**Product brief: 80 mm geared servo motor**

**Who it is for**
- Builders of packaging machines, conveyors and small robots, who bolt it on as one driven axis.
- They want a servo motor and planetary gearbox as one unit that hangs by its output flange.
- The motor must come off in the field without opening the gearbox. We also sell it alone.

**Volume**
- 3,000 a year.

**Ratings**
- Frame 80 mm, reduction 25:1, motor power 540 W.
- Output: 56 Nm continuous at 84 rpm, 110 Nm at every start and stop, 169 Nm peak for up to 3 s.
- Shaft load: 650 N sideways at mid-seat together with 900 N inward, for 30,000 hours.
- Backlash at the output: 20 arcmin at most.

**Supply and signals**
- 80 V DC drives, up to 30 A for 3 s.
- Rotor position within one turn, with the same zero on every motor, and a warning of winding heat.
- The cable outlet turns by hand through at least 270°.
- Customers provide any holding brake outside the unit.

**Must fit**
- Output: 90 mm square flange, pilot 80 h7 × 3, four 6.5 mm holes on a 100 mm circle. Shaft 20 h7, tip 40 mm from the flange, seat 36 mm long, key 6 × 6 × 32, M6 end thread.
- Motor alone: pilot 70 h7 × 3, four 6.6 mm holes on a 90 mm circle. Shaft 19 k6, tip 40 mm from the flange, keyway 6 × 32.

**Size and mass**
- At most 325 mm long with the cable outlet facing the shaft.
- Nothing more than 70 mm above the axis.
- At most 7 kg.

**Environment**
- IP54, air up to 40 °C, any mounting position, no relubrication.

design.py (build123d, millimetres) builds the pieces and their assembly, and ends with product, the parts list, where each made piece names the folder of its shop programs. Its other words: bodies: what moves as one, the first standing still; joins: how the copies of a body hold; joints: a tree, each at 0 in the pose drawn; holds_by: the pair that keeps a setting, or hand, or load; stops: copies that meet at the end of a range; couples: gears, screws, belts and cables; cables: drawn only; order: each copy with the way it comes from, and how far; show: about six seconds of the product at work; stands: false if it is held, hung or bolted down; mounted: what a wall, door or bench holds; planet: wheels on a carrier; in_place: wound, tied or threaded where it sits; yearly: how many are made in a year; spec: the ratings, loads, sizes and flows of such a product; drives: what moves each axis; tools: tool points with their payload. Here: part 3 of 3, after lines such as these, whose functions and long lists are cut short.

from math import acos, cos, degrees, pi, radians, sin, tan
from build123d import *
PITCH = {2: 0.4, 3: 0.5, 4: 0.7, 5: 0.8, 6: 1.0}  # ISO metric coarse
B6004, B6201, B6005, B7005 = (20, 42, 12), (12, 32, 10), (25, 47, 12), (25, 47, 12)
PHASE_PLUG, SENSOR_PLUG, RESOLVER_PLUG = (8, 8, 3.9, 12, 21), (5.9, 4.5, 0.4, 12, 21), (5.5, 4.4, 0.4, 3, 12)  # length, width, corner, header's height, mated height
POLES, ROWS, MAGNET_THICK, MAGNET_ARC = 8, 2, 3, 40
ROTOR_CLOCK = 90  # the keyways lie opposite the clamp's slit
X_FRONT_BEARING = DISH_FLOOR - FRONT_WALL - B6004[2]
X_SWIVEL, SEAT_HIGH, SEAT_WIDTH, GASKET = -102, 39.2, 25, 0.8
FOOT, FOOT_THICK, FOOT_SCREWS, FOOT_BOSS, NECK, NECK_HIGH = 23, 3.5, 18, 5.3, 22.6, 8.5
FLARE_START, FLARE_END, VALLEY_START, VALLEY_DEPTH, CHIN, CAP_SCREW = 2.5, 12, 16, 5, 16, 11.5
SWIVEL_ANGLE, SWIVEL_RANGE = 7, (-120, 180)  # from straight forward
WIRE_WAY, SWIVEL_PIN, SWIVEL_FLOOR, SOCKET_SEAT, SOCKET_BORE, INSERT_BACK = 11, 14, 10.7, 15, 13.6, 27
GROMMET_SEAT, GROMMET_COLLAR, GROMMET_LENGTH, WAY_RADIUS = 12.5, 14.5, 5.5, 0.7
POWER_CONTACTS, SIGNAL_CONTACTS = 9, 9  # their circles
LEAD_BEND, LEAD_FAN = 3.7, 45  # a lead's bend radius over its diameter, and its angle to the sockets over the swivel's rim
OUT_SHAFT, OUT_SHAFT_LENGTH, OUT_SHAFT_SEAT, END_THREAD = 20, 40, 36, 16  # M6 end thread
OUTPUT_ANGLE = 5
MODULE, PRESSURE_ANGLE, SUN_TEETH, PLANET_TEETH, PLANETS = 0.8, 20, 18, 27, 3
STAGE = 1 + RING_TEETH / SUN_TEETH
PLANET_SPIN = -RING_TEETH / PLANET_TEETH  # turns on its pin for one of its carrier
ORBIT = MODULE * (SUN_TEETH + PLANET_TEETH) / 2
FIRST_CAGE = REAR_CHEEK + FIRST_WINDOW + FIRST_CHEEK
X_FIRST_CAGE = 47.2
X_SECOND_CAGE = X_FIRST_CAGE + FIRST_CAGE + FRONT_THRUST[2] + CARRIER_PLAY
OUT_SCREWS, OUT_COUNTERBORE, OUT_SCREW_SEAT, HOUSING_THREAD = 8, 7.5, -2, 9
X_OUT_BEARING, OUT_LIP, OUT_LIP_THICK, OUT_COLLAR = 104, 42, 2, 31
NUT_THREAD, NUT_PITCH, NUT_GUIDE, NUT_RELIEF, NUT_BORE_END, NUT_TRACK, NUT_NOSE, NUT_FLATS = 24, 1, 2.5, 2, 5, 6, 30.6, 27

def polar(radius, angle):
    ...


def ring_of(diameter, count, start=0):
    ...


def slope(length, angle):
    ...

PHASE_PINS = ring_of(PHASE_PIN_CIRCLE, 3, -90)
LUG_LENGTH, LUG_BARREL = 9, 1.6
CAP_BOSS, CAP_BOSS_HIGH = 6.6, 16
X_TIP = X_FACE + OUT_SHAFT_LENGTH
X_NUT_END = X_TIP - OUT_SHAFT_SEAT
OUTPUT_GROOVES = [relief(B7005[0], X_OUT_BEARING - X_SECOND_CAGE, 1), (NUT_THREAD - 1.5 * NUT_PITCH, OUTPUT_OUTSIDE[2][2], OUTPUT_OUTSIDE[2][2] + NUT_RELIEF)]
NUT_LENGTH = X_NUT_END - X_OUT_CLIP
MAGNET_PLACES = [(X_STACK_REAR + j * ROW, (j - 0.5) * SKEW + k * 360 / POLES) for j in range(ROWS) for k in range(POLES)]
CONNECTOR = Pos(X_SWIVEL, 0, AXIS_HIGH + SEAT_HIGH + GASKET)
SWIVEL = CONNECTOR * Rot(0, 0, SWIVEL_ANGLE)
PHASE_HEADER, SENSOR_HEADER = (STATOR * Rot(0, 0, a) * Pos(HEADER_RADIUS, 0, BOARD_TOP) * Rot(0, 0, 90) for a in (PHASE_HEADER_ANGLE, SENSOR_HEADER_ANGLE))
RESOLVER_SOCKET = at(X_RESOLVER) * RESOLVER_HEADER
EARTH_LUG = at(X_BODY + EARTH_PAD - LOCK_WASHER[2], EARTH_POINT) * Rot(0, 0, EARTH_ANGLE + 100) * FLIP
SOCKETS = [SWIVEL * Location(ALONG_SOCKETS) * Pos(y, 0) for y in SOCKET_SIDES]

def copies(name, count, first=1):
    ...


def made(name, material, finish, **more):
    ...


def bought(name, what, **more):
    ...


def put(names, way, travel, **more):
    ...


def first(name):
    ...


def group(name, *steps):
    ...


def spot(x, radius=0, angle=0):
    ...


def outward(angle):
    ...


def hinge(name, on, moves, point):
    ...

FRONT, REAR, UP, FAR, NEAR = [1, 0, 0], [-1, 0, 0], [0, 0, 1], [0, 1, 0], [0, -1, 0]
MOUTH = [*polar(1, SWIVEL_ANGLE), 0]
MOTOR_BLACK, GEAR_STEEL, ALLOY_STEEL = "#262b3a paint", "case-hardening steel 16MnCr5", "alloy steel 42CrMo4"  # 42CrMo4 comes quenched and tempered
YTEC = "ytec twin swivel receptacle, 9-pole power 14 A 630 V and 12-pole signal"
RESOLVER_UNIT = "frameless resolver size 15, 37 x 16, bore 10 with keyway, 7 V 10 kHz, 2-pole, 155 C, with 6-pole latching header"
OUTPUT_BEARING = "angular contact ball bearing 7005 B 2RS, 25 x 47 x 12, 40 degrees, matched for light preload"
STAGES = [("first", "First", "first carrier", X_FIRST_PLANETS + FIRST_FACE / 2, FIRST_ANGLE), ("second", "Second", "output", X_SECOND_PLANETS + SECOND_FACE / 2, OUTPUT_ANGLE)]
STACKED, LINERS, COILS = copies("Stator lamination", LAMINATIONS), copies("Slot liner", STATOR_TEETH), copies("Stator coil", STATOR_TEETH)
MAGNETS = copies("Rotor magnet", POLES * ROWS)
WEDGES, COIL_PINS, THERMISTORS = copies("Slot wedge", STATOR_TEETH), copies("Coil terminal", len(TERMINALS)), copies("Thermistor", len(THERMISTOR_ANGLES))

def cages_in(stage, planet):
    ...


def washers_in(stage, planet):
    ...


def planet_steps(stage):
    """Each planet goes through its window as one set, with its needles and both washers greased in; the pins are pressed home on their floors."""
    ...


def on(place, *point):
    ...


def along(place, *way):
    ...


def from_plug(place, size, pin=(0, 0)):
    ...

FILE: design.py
def lead(d, colour, start, loop, lane, crest, socket, pin):
    """A lead from its plug or lug, in a slack loop of points (x, radius, angle) round the resolver, up through the swivel at lane,
    over the swivel's rim at the height of crest, and past the cap's boss to a pin of a socket."""
    bend, way = LEAD_BEND * d, 1 if socket else -1
    over = polar(bend, way * LEAD_FAN)
    x, y = lane[0] + over[0], lane[1] + over[1]
    return {"d": d, "finish": colour + " plastic", "through": [
        *[["frame", *point] for point in start],
        *[["frame", spot(*point), outward(point[2] + 90 * way)] for point in loop],
        ["frame", on(SWIVEL, *lane, -GASKET - GROMMET_LENGTH), UP],
        ["connector", on(SWIVEL, *lane, crest - bend), UP],
        ["connector", on(SWIVEL, x, y, crest), along(SWIVEL, *polar(1, way * LEAD_FAN), 0)],
        ["connector", on(SWIVEL, CAP_SCREW, y + way * slope(CAP_SCREW - x, LEAD_FAN / 2), crest), MOUTH],
        ["connector", on(SOCKETS[socket], *pin, INSERT_BACK), MOUTH]]}


POWER_PINS, LOW_CREST, HIGH_CREST = ring_of(POWER_CONTACTS, 4, 45), 14.7, 16.7
EARTH_START = [(on(EARTH_LUG, LUG_LENGTH, 0, LUG_BARREL), along(EARTH_LUG, 1, 0, 0)), (spot(-103, 31.5, 178), REAR)]
LEADS = [
    (1.7, "brown", from_plug(PHASE_HEADER, PHASE_PLUG, PHASE_PINS[0]), [(-110, 30, 196), (-110.5, 30, 155), (-104, 27.5, 113)], (-1.3, -2.9), LOW_CREST, 0, POWER_PINS[2]),
    (1.7, "black", from_plug(PHASE_HEADER, PHASE_PLUG, PHASE_PINS[1]), [(-109.5, 27.5, 192), (-109.5, 28, 155), (-103, 25.5, 110)], (-1.3, -0.2), HIGH_CREST, 0, POWER_PINS[0]),
    (1.7, "grey", from_plug(PHASE_HEADER, PHASE_PLUG, PHASE_PINS[2]), [(-111.5, 27.5, 197), (-111.5, 28, 155), (-105.5, 26, 112)], (-2.7, -1.5), HIGH_CREST, 0, POWER_PINS[1]),
    (1.7, "green", EARTH_START, [(-109, 32.5, 167), (-105, 31, 140), (-101.5, 27.5, 111)], (0.1, -1.5), LOW_CREST, 0, POWER_PINS[3]),
    (2, "black", from_plug(RESOLVER_SOCKET, RESOLVER_PLUG), [(-109.5, 29.5, 30), (-102, 25.5, 70)], (0.3, 1.2), LOW_CREST, 1, (0, 0)),
    (1.4, "white", from_plug(SENSOR_HEADER, SENSOR_PLUG), [(-108.5, 29, 342), (-105.5, 31.5, 25), (-105.5, 28.5, 70)], (-2.3, 2.5), HIGH_CREST, 1, polar(SIGNAL_CONTACTS / 2, 45)),
]

product = {
    "name": "Geared servo actuator, 80 mm frame, 25:1",
    "yearly": 3000,
    "pieces": {
        **made("Output housing", "aluminium 7075-T6", "#23273a anodised"),
        **made("Barrel", ALLOY_STEEL, "#23273a black oxide"),
        **made("Adapter", "aluminium 6061-T6", "aluminium"),
        **made("Motor flange", "aluminium A380", MOTOR_BLACK),
        **made("Motor body", "aluminium 6063-T6", MOTOR_BLACK),
        **made("Rear shield", "aluminium A380", MOTOR_BLACK),
        **made("Rear cover", "aluminium A380", MOTOR_BLACK),
        **made("Stator lamination", "electrical steel M400-50A", "steel"),
        **made("End insulator", "PBT-GF30 V0", "#e3d3a4 plastic"),
        **made("Coil board", "FR4", "green"),
        **made("Motor shaft", "steel C45", "steel"),
        **made("Rotor core", "sintered steel", "steel"),
        **made("Clamp hub", ALLOY_STEEL, "steel"),
        **made("Clamp ring", ALLOY_STEEL, "steel"),
        **made("Input housing", "steel C45", "steel"),
        **made("First sun", GEAR_STEEL, "steel"),
        **made("Second sun", GEAR_STEEL, "steel"),
        **made("First planet", GEAR_STEEL, "steel"),
        **made("Second planet", GEAR_STEEL, "steel"),
        **made("First carrier", ALLOY_STEEL, "steel"),
        **made("Output carrier", ALLOY_STEEL, "steel",
               threads=[{"male": True, "d": NUT_THREAD, "pitch": NUT_PITCH, "from": [0, 0, OUTPUT_GROOVES[1][2]], "to": [0, 0, X_NUT_END - X_SECOND_CAGE]}]),
        **made("Bearing nut", "steel C45", "steel",  # 15 Nm, with a threadlocker that also seals it
               threads=[{"male": False, "d": NUT_THREAD, "pitch": NUT_PITCH, "from": [0, 0, NUT_BORE_END], "to": [0, 0, NUT_LENGTH]}]),
        **bought("Label", "self-adhesive polyester rating label 60 x 25, with the hot-surface symbol", material="PET", finish="white plastic", grams=0.2),
        **bought("Hot surface sign", "self-adhesive polyester warning sign ISO 7010 W017, hot surface, 25 mm", material="PET", finish="#f2c200 plastic", grams=0.04),
        # All screws but the earth and clamp screws, and the resolver's nut, go in with medium threadlocker
        **bought("Flange screw", "ISO4762 M3x12", finish="zinc steel"),
        **bought("Shield screw", "ISO4762 M3x12", finish=MOTOR_BLACK),
        **bought("Cover screw", "ISO4762 M3x10", finish=MOTOR_BLACK),
        **bought("Motor screw", "ISO4762 M6x20", finish="zinc steel"),
        **bought("Earth screw", "ISO4762 M3x8"),
        **bought("Earth washer", "DIN 6798 A serrated lock washer 3.2 x 6 x 0.4", material="spring steel"),  # one bites the bare pad, one locks the head; drawn flat
        **bought("Resolver screw", "ISO4762 M3x8"),  # 0.2 Nm
        **bought("Clamp screw", "ISO4762 M6x20", finish="blackened steel"),  # 12.9 with a locking patch, 16 Nm
        **bought("Adapter screw", "ISO4762 M5x30", finish="blackened steel"),
        **bought("Housing screw", "ISO4762 M4x16", finish="blackened steel"),  # 12.9, 4.5 Nm
        **bought("Foot screw", "ISO7045 M2x8", finish="blackened steel"),
        **bought("Cap screw", "ISO10642 M4x10", finish="blackened steel"),
        **bought("Resolver nut", "ISO4035 M8x1"),
        **bought("Resolver cleat", "synchro mounting cleat for M3, 9 across", material="stainless steel 304"),
        **bought("Dowel", "ISO2338 4x12"),
        **bought("Stator pin", "ISO2338 3x4"),
        **bought("Clamp pin", "ISO2338 3x14"),

        **bought("Fill plug", "low-head Torx T25 sealing screw M5 x 6", material="steel", finish="blackened steel",
                 threads=[{"male": True, "d": 5, "pitch": PITCH[5], "from": [0, 0, 0], "to": [0, 0, -6]}]),
        **bought("Access plug", "push-in blanking plug for a 10 mm hole, heat-stabilised", material="PA6", finish="black plastic"),
        **bought("Key", "DIN 6885 A parallel key 6 x 6 x 32", material="steel C45", finish="steel"),
        **bought("Core key", "DIN 6885 A parallel key 4 x 4 x 40", material="steel C45", finish="steel"),
        **bought("Resolver key", "DIN 6885 A parallel key 2 x 2 x 10", material="steel C45", finish="steel"),
        **bought("Flange O-ring", "ORING 70x1.5", material="rubber NBR"),
        **bought("Shield O-ring", "ORING 71x1", material="rubber NBR"),
        **bought("Cover O-ring", "ORING 70x1.5", material="rubber NBR"),
        **bought("Collar O-ring", "ORING 60x1", material="rubber NBR"),
        **bought("Housing O-ring", "ORING 57x1.5", material="rubber NBR"),
        **bought("Swivel O-ring", "ORING 16x1.5", material="rubber NBR"),
        **bought("Input seal", "DIN 3760 A shaft seal 24 x 35 x 6", material="rubber FKM", finish="black rubber", grams=7),
        **bought("Output seal", "DIN 3760 A shaft seal 32 x 47 x 6", material="rubber NBR", finish="black rubber", grams=10),
        **bought("Slot liner", "formed aramid paper slot liner 0.25, class F", material="aramid paper", finish="#efe6cf plastic", grams=0.45),
        **bought("Slot wedge", "formed aramid slot wedge with phase separator, class F", material="aramid paper", finish="#efe6cf plastic", grams=0.5),
        **bought("Stator coil", "enamelled copper winding wire 0.475 mm class F, 86 turns, 1.08 ohm", material="copper", finish="copper", grams=18),
        **bought("Coil terminal", "tinned bobbin terminal pin 1 x 8, with a star-knurled foot", material="phosphor bronze", finish="tin"),
        **bought("Rotor magnet", "NdFeB N38SH arc magnet, 3 thick, 25 long", material="NdFeB", finish="nickel", grams=7),
        **bought("Rotor band", "aramid banding tape, wound wet in epoxy to 0.2 thick", material="aramid fabric", finish="#b99a2e plastic", grams=2),
        **bought("Thermistor", "PTC thermistor 145 C, DIN 44081, radial leads", material="epoxy", finish="blue plastic", grams=0.2),
        **bought("Phase header", "keyed latching header, 3-pole, 15 A, 30 A peak, 180 C", material="PPS-GF40", finish="black plastic", grams=2),
        **bought("Phase plug", "keyed latching crimp plug, 3-pole, 15 A, 30 A peak, 180 C", material="PPS-GF40", finish="black plastic", grams=1.5),
        **bought("Sensor header", "keyed latching header, 2-pole, 2 mm pitch, 180 C", material="PPS-GF40", finish="#e3d3a4 plastic", grams=0.6),
        **bought("Sensor plug", "keyed latching crimp plug, 2-pole, 2 mm pitch, 180 C", material="PPS-GF40", finish="#e3d3a4 plastic", grams=0.4),
        **bought("Resolver plug", "keyed latching crimp plug, 6-pole, 1.25 mm pitch, 180 C", material="PPS-GF40", finish="#e3d3a4 plastic", grams=0.4),
        **bought("Earth lug", "DIN 46234 crimp ring terminal M3", material="copper", finish="tin", grams=0.5),
        **bought("Resolver stator", RESOLVER_UNIT, material="steel", grams=55),
        **bought("Resolver rotor", RESOLVER_UNIT, material="steel", grams=28),
        # The ball bearings are sealed and greased for life, those of rotor and hub with C3 clearance; balls and seals are one with the outer ring
        **bought("Front bearing inner", "BEARING 6004", grams=22),
        **bought("Front bearing outer", "BEARING 6004", grams=47),
        **bought("Rear bearing inner", "BEARING 6201", grams=11),
        **bought("Rear bearing outer", "BEARING 6201", grams=26),
        **bought("Gear bearing inner", "BEARING 6005", grams=26),
        **bought("Gear bearing outer", "BEARING 6005", grams=54),
        **bought("Output bearing inner", OUTPUT_BEARING, material="bearing steel 100Cr6", grams=26),
        **bought("Output bearing outer", OUTPUT_BEARING, material="bearing steel 100Cr6", grams=54),
        **bought("Wave washer", "bearing preload wave washer 26 x 31.4 x 0.35, 3 high", material="spring steel", flexible=True),
        **bought("Flange circlip", "DIN 472 circlip 42 x 1.75", material="spring steel", finish="blackened steel", flexible=True),
        **bought("Bore circlip", "DIN 472 circlip 47 x 1.75", material="spring steel", finish="blackened steel", flexible=True),
        **bought("Motor shaft circlip", "DIN 471 circlip 20 x 1.2", material="spring steel", finish="blackened steel", flexible=True),
        **bought("Shaft circlip", "DIN 471 circlip 25 x 1.2", material="spring steel", finish="blackened steel", flexible=True),
        **bought("Needle cage", "needle roller cage bearing K10x13x10", material="bearing steel 100Cr6", grams=1.6),
        **bought("First pin", "ISO 8734 dowel pin 10 m6 x 20, hardened 60 HRC and ground", material="bearing steel 100Cr6"),
        **bought("Second pin", "ISO 8734 dowel pin 10 m6 x 30, hardened 60 HRC and ground", material="bearing steel 100Cr6"),
        **bought("Planet washer", "DIN 988 hardened shim washer 10 x 16 x 1", material="spring steel"),
        **bought("Rear thrust washer", "bronze thrust washer 40 x 50 x 2", material="phosphor bronze", finish="bronze"),
        **bought("Front thrust washer", "bronze thrust washer 16 x 25 x 0.5", material="phosphor bronze", finish="bronze"),
        **bought("Lead grommet", "push-in cable grommet for a 12.5 mm hole", material="PA6", finish="black plastic"),
        **bought("Connector gasket", "flat gasket of the ytec receptacle", material="rubber FKM", finish="black rubber"),
        **bought("Connector foot", YTEC, material="zinc", finish=MOTOR_BLACK, grams=14),
        **bought("Connector housing", YTEC, material="zinc", finish=MOTOR_BLACK, grams=18,
                 threads=[{"male": False, "d": 4, "pitch": PITCH[4], "from": [CAP_SCREW, 0, CAP_BOSS_HIGH], "to": [CAP_SCREW, 0, NECK_HIGH]}]),
        **bought("Connector cap", YTEC, material="zinc", finish=MOTOR_BLACK, grams=26),
        **bought("Swivel clip", "snap ring for a 14 mm shaft, 0.8 thick", material="spring steel", flexible=True),
        **bought("Socket", YTEC, material="brass", finish="nickel", grams=7),
        **bought("Power insert", YTEC, material="PA6", finish="orange plastic", grams=3),
        **bought("Signal insert", YTEC, material="PA6", finish="green plastic", grams=3),
    },
    # Needle cages, thrust washers and planet washers run free, at speeds between those of their neighbours
    "bodies": {
        "frame": ["Output housing-1"],
        "output": ["Output carrier-1", "Key-1", "Bearing nut-1", *copies("Output bearing inner", 2), *copies("Second pin", PLANETS)],
        "first carrier": ["First carrier-1", "Second sun-1", "Front thrust washer-1", *copies("First pin", PLANETS)],
        **{f"{word} planet {k + 1}": [f"{name} planet-{k + 1}", *cages_in(stage, k), *washers_in(stage, k)] for stage, (word, name, *_) in enumerate(STAGES) for k in range(PLANETS)},
        "rotor": ["Motor shaft-1", "Core key-1", "Resolver key-1", *copies("Rotor core", ROWS), *MAGNETS, "Rotor band-1", "Front bearing inner-1", "Rear bearing inner-1", "Motor shaft circlip-1", "Resolver rotor-1",
                  "Resolver nut-1", "Clamp hub-1", "Clamp ring-1", "Clamp screw-1", "Clamp pin-1", "Gear bearing inner-1", "Shaft circlip-1", "First sun-1"],
        "connector": ["Connector housing-1", "Connector cap-1", "Cap screw-1", "Socket-1", "Socket-2", "Power insert-1", "Signal insert-1"],
    },
    "joins": [
        # Laminations are bonded by their varnish, and the body is shrunk onto them at 160 C; resin soaks coils, liners, wedges, insulators and board
        *[[a, b, "glue"] for a, b in zip(STACKED, STACKED[1:])],
        *[[sheet, "Motor body-1", "press"] for sheet in STACKED], ["Stator pin-1", "Motor body-1", "press"],
        ["End insulator-1", STACKED[0], "glue"], ["End insulator-2", STACKED[-1], "glue"],
        *[[liner, coil, "glue"] for liner, coil in zip(LINERS, COILS)],
        *[[wedge, liner, "glue"] for wedge, liner in zip(WEDGES, LINERS)],
        *[[coil, insulator, "glue"] for coil in COILS for insulator in copies("End insulator", 2)],
        *[[pin, "End insulator-2", "press"] for pin in COIL_PINS],
        *[[COILS[k // 2], pin, "solder"] for k, pin in enumerate(COIL_PINS)],
        *[[part, "Coil board-1", "solder"] for part in (*COIL_PINS, *THERMISTORS, "Phase header-1", "Sensor header-1")],
        ["Coil board-1", "End insulator-2", "glue"],
        ["Phase plug-1", "Phase header-1", "snap"], ["Sensor plug-1", "Sensor header-1", "snap"], ["Resolver plug-1", "Resolver stator-1", "snap"],
        ["Label-1", "Motor body-1", "glue"], ["Hot surface sign-1", "Motor body-1", "glue"],
        *[[part, "Motor shaft-1", "press"] for part in ("Core key-1", "Resolver key-1", *copies("Rotor core", ROWS))],
        *[[magnet, f"Rotor core-{k // POLES + 1}", "glue"] for k, magnet in enumerate(MAGNETS)],
        *[["Rotor band-1", magnet, "glue"] for magnet in MAGNETS],
        ["Front bearing inner-1", "Motor shaft-1", "press"], ["Rear bearing inner-1", "Motor shaft-1", "press"],
        ["Motor shaft circlip-1", "Motor shaft-1", "snap"], ["Flange circlip-1", "Motor flange-1", "snap"],
        ["Swivel clip-1", "Connector foot-1", "snap"], ["Lead grommet-1", "Rear shield-1", "press"],
        ["Clamp hub-1", "Motor shaft-1", "clamp"], ["Clamp ring-1", "Clamp hub-1", "clamp"],  # one screw closes both
        ["Clamp pin-1", "Clamp ring-1", "press"], ["First sun-1", "Clamp hub-1", "press"], ["Second sun-1", "First carrier-1", "press"],
        ["Gear bearing inner-1", "Clamp hub-1", "press"], ["Shaft circlip-1", "Clamp hub-1", "snap"], ["Bore circlip-1", "Input housing-1", "snap"],
        *[[ring, "Output carrier-1", "press"] for ring in copies("Output bearing inner", 2)],
        *[[ring, "Output housing-1", "press"] for ring in copies("Output bearing outer", 2)],
        ["Bore circlip-2", "Output housing-1", "snap"], ["Rear thrust washer-1", "Input housing-1", "glue"],
        ["Input housing-1", "Adapter-1", "press"], ["Input seal-1", "Input housing-1", "press"], ["Output seal-1", "Output housing-1", "press"],
        *[[pin, "First carrier-1", "press"] for pin in copies("First pin", PLANETS)],
        *[[pin, "Output carrier-1", "press"] for pin in copies("Second pin", PLANETS)],
        *[[pin, "Output housing-1", "press"] for pin in copies("Dowel", 2)],
        ["Key-1", "Output carrier-1", "press"], ["Access plug-1", "Adapter-1", "press"],
    ],
    "joints": [
        hinge("output", "frame", "output", spot(X_OUT_BEARING + B7005[2])),
        hinge("first carrier", "frame", "first carrier", spot(X_FIRST_CAGE + FIRST_CAGE / 2)),
        hinge("rotor", "frame", "rotor", spot(X_FRONT_BEARING + B6004[2] / 2)),
        *[hinge(f"{word} planet {k + 1}", carrier, f"{word} planet {k + 1}", spot(x, ORBIT, angle + k * 360 / PLANETS)) for word, _, carrier, x, angle in STAGES for k in range(PLANETS)],
        {"name": "swivel", "type": "hinge", "on": "frame", "moves": "connector", "at": list((CONNECTOR * Pos(0, 0, NECK_HIGH + 1)).position), "axis": UP,
         "range": [end - SWIVEL_ANGLE for end in SWIVEL_RANGE], "holds_by": ["Swivel O-ring-1", "Connector housing-1"]},
    ],
    "stops": [{"joint": "swivel", "at": end - SWIVEL_ANGLE, "between": ["Connector housing-1", "Connector foot-1"]} for end in SWIVEL_RANGE],
    "couples": [
        *[{"follows": f"second planet {k}", "drive": "output", "ratio": PLANET_SPIN, "between": [f"Second planet-{k}", "Barrel-1"], "planet": True} for k in range(1, PLANETS + 1)],
        {"follows": "first carrier", "drive": "output", "ratio": STAGE, "between": ["Second sun-1", "Second planet-1"], "planet": True},
        *[{"follows": f"first planet {k}", "drive": "first carrier", "ratio": PLANET_SPIN, "between": [f"First planet-{k}", "Barrel-1"], "planet": True} for k in range(1, PLANETS + 1)],
        {"follows": "rotor", "drive": "first carrier", "ratio": STAGE, "between": ["First sun-1", "First planet-1"], "planet": True},
    ],
    # 2.4 Nm rated and 7.2 Nm peak at 2100 rpm, through 25:1 at 94%
    "drives": [{"joint": "output", "by": ["Stator coil-1", "Rotor magnet-1"], "rated": 56, "peak": 169, "speed": 504, "brake": False}],
    "tools": [{"on": "Output carrier-1", "at": spot(X_TIP - OUT_SHAFT_SEAT / 2), "payload_kg": 66}],
    # The drive stands in its own cabinet; it has the fuses and the safe torque off, limits the current and trips on heat.
    # Motor rail: three phases from the drive's 80 V bus, 7.3 A rated and 26 A for 3 s; power socket, three 1 mm2 leads, phase plug, coil board, four parallel coils a phase in star.
    # The drive's I2t limit keeps the mean at 7.3 A, half of the socket's lasting 14 A; a peak warms a contact by about 10 K.
    # Earth: power socket, one 1 mm2 lead, lug on a bare spot face of the rear shield. The two brake contacts stay free.
    # Resolver rail: 7 V at 10 kHz and 50 mA from the drive; signal socket, six wires in one sleeve for excitation, sine and cosine, resolver plug.
    # Thermistors: 2.5 V and 1 mA from the drive's trip input; signal socket, one pair, sensor plug, coil board, three in series.
    # All leads have PTFE insulation for 200 C. Nothing grips them between their ends, so they draw on their loops as the swivel twists them.
    "cables": [lead(*row) for row in LEADS],
    "order": [
        first("Output housing-1"),
        put(["Output bearing inner-1", "Output bearing outer-1"], FRONT, 40),
        put(["Output bearing inner-2", "Output bearing outer-2"], FRONT, 25),
        put("Bore circlip-2", FRONT, 12),
        group("output stage", first("Output carrier-1"), *planet_steps(1)),
        put("@output stage", REAR, 80),
        put("Bearing nut-1", FRONT, 50),
        put("Output seal-1", FRONT, 50),
        put(copies("Dowel", 2), REAR, 15),
        put("Housing O-ring-1", REAR, 55),
        put("Barrel-1", REAR, 60),
        put(copies("Housing screw", OUT_SCREWS), FRONT, 25),
        group("first stage", first("First carrier-1"), put("Second sun-1", FRONT, 10), *planet_steps(0), put("Front thrust washer-1", FRONT, 30)),
        put("@first stage", REAR, 55),
        group("input shaft", first("Clamp hub-1"), put("First sun-1", FRONT, 15), put(["Gear bearing inner-1", "Gear bearing outer-1"], FRONT, 45), put("Shaft circlip-1", FRONT, 35)),
        group("input", first("Input housing-1"), put("Collar O-ring-1", FRONT, 6), put("Input seal-1", REAR, 30), put("@input shaft", REAR, 50), put("Bore circlip-1", REAR, 25),
              put("Clamp ring-1", REAR, 20), put("Clamp pin-1", FAR, 20), put("Clamp screw-1", FAR, 30), put("Adapter-1", REAR, 45), put("Rear thrust washer-1", FRONT, 25)),
        put("@input", REAR, 25),
        put(copies("Adapter screw", 4), REAR, 55),
        put("Fill plug-1", NEAR, 12),  # after 25 g of grease, which is not drawn
        group("board", first("Coil board-1"), put(["Phase header-1", "Sensor header-1"], REAR, 8), put(THERMISTORS, FRONT, 8)),
        group("stator", first(STACKED[0]), *[put(sheet, REAR, 2) for sheet in STACKED[1:]], put(LINERS, REAR, 60),
              put("End insulator-1", FRONT, 5), put("End insulator-2", REAR, 5), put(COIL_PINS, REAR, 8),
              {"put": COILS, "in_place": "wound"}, put(WEDGES, REAR, 65), put("@board", REAR, 10)),
        group("rotor", first("Motor shaft-1"), put("Core key-1", outward(180 + ROTOR_CLOCK), 6), put("Rotor core-2", REAR, 95), put("Rotor core-1", REAR, 70),
              *[put(magnet, outward(angle), 8) for magnet, (_, angle) in zip(MAGNETS, MAGNET_PLACES)], {"put": ["Rotor band-1"], "in_place": "wound"}),
        group("front end", first("Motor flange-1"), put(["Front bearing inner-1", "Front bearing outer-1"], REAR, 20), put("Flange circlip-1", REAR, 8), put("Flange O-ring-1", REAR, 10),
              put("@rotor", REAR, 60), put("Motor shaft circlip-1", FRONT, 45), put(["Rear bearing inner-1", "Rear bearing outer-1"], REAR, 40),
              put("Resolver key-1", outward(180 + ROTOR_CLOCK), 4)),
        group("rear end", first("Rear shield-1"), put("Shield O-ring-1", FRONT, 12), put("Wave washer-1", FRONT, 15)),
        group("sockets", first("Connector cap-1"), put(copies("Socket", 2), MOUTH, 12), put(["Power insert-1", "Signal insert-1"], MOUTH, 22)),
        group("cover", first("Rear cover-1"), put("Cover O-ring-1", FRONT, 6)),
        group("motor", first("Motor body-1"), put("Stator pin-1", FAR, 6), put("@stator", REAR, 80), put("@rear end", REAR, 20), put(copies("Shield screw", 4), REAR, 35),
              put("@front end", FRONT, 110), put(copies("Flange screw", 4), FRONT, 20),
              put(["Resolver rotor-1", "Resolver stator-1"], REAR, 25), put("Resolver nut-1", REAR, 10), put(copies("Resolver cleat", 3), REAR, 10), put(copies("Resolver screw", 3), REAR, 15),
              put("Lead grommet-1", UP, 8), put("Connector gasket-1", UP, 5), put("Connector foot-1", UP, 5), put(copies("Foot screw", 4), UP, 20), put("Swivel O-ring-1", UP, 8),
              put("Connector housing-1", UP, 15), put("Swivel clip-1", UP, 12),
              put("@sockets", UP, 22), put("Cap screw-1", UP, 15),  # the sockets come wired, and their plugs and lug drop through the swivel one after another
              put("Earth washer-1", REAR, 22), put("Earth lug-1", REAR, 22), put("Earth washer-2", REAR, 22), put("Earth screw-1", REAR, 30),
              put(["Phase plug-1", "Sensor plug-1"], REAR, 32), put("Resolver plug-1", along(RESOLVER_SOCKET, 0, 0, 1), 7),
              # Direct current from U to V then holds the rotor, and the resolver is trimmed to zero before its cleats are tightened
              put("@cover", REAR, 8), put(copies("Cover screw", 4), REAR, 15), put("Label-1", FAR, 5), put("Hot surface sign-1", NEAR, 5)),
        put("@motor", REAR, 45),
        put(copies("Motor screw", 4), REAR, 30),
        put("Access plug-1", FAR, 10),  # once the clamp screw has been tightened through its hole
        put("Key-1", outward(180 + OUTPUT_ANGLE), 10),
    ],
    "show": [{"move": {"swivel": 170}, "seconds": 1}, {"move": {"swivel": 0}, "seconds": 1},
             {"move": {"output": 360}, "seconds": 2, "steady": True}, {"move": {"output": 270}, "seconds": 0.7}, {"move": {"output": 0}, "seconds": 1.3}],
    "stands": False,
    "mounted": ["Output housing-1"],
    "spec": {
        "size": [292.5, 90, 104],
        "grams": 6000,
        "volts": 80, "watts": 540, "ip": 54,
        "mates": [["Output housing-1", "PCD 100"], ["Output carrier-1", "M6"]],
        "loads": [{"joint": "output", "newton_metres": 110},
                  {"on": "Output carrier-1", "newtons": 650, "way": [0, 0, -1], "at": spot(X_TIP - OUT_SHAFT_SEAT / 2)},
                  {"on": "Output carrier-1", "newtons": 900, "way": REAR, "at": spot(X_TIP)}],
    },
}
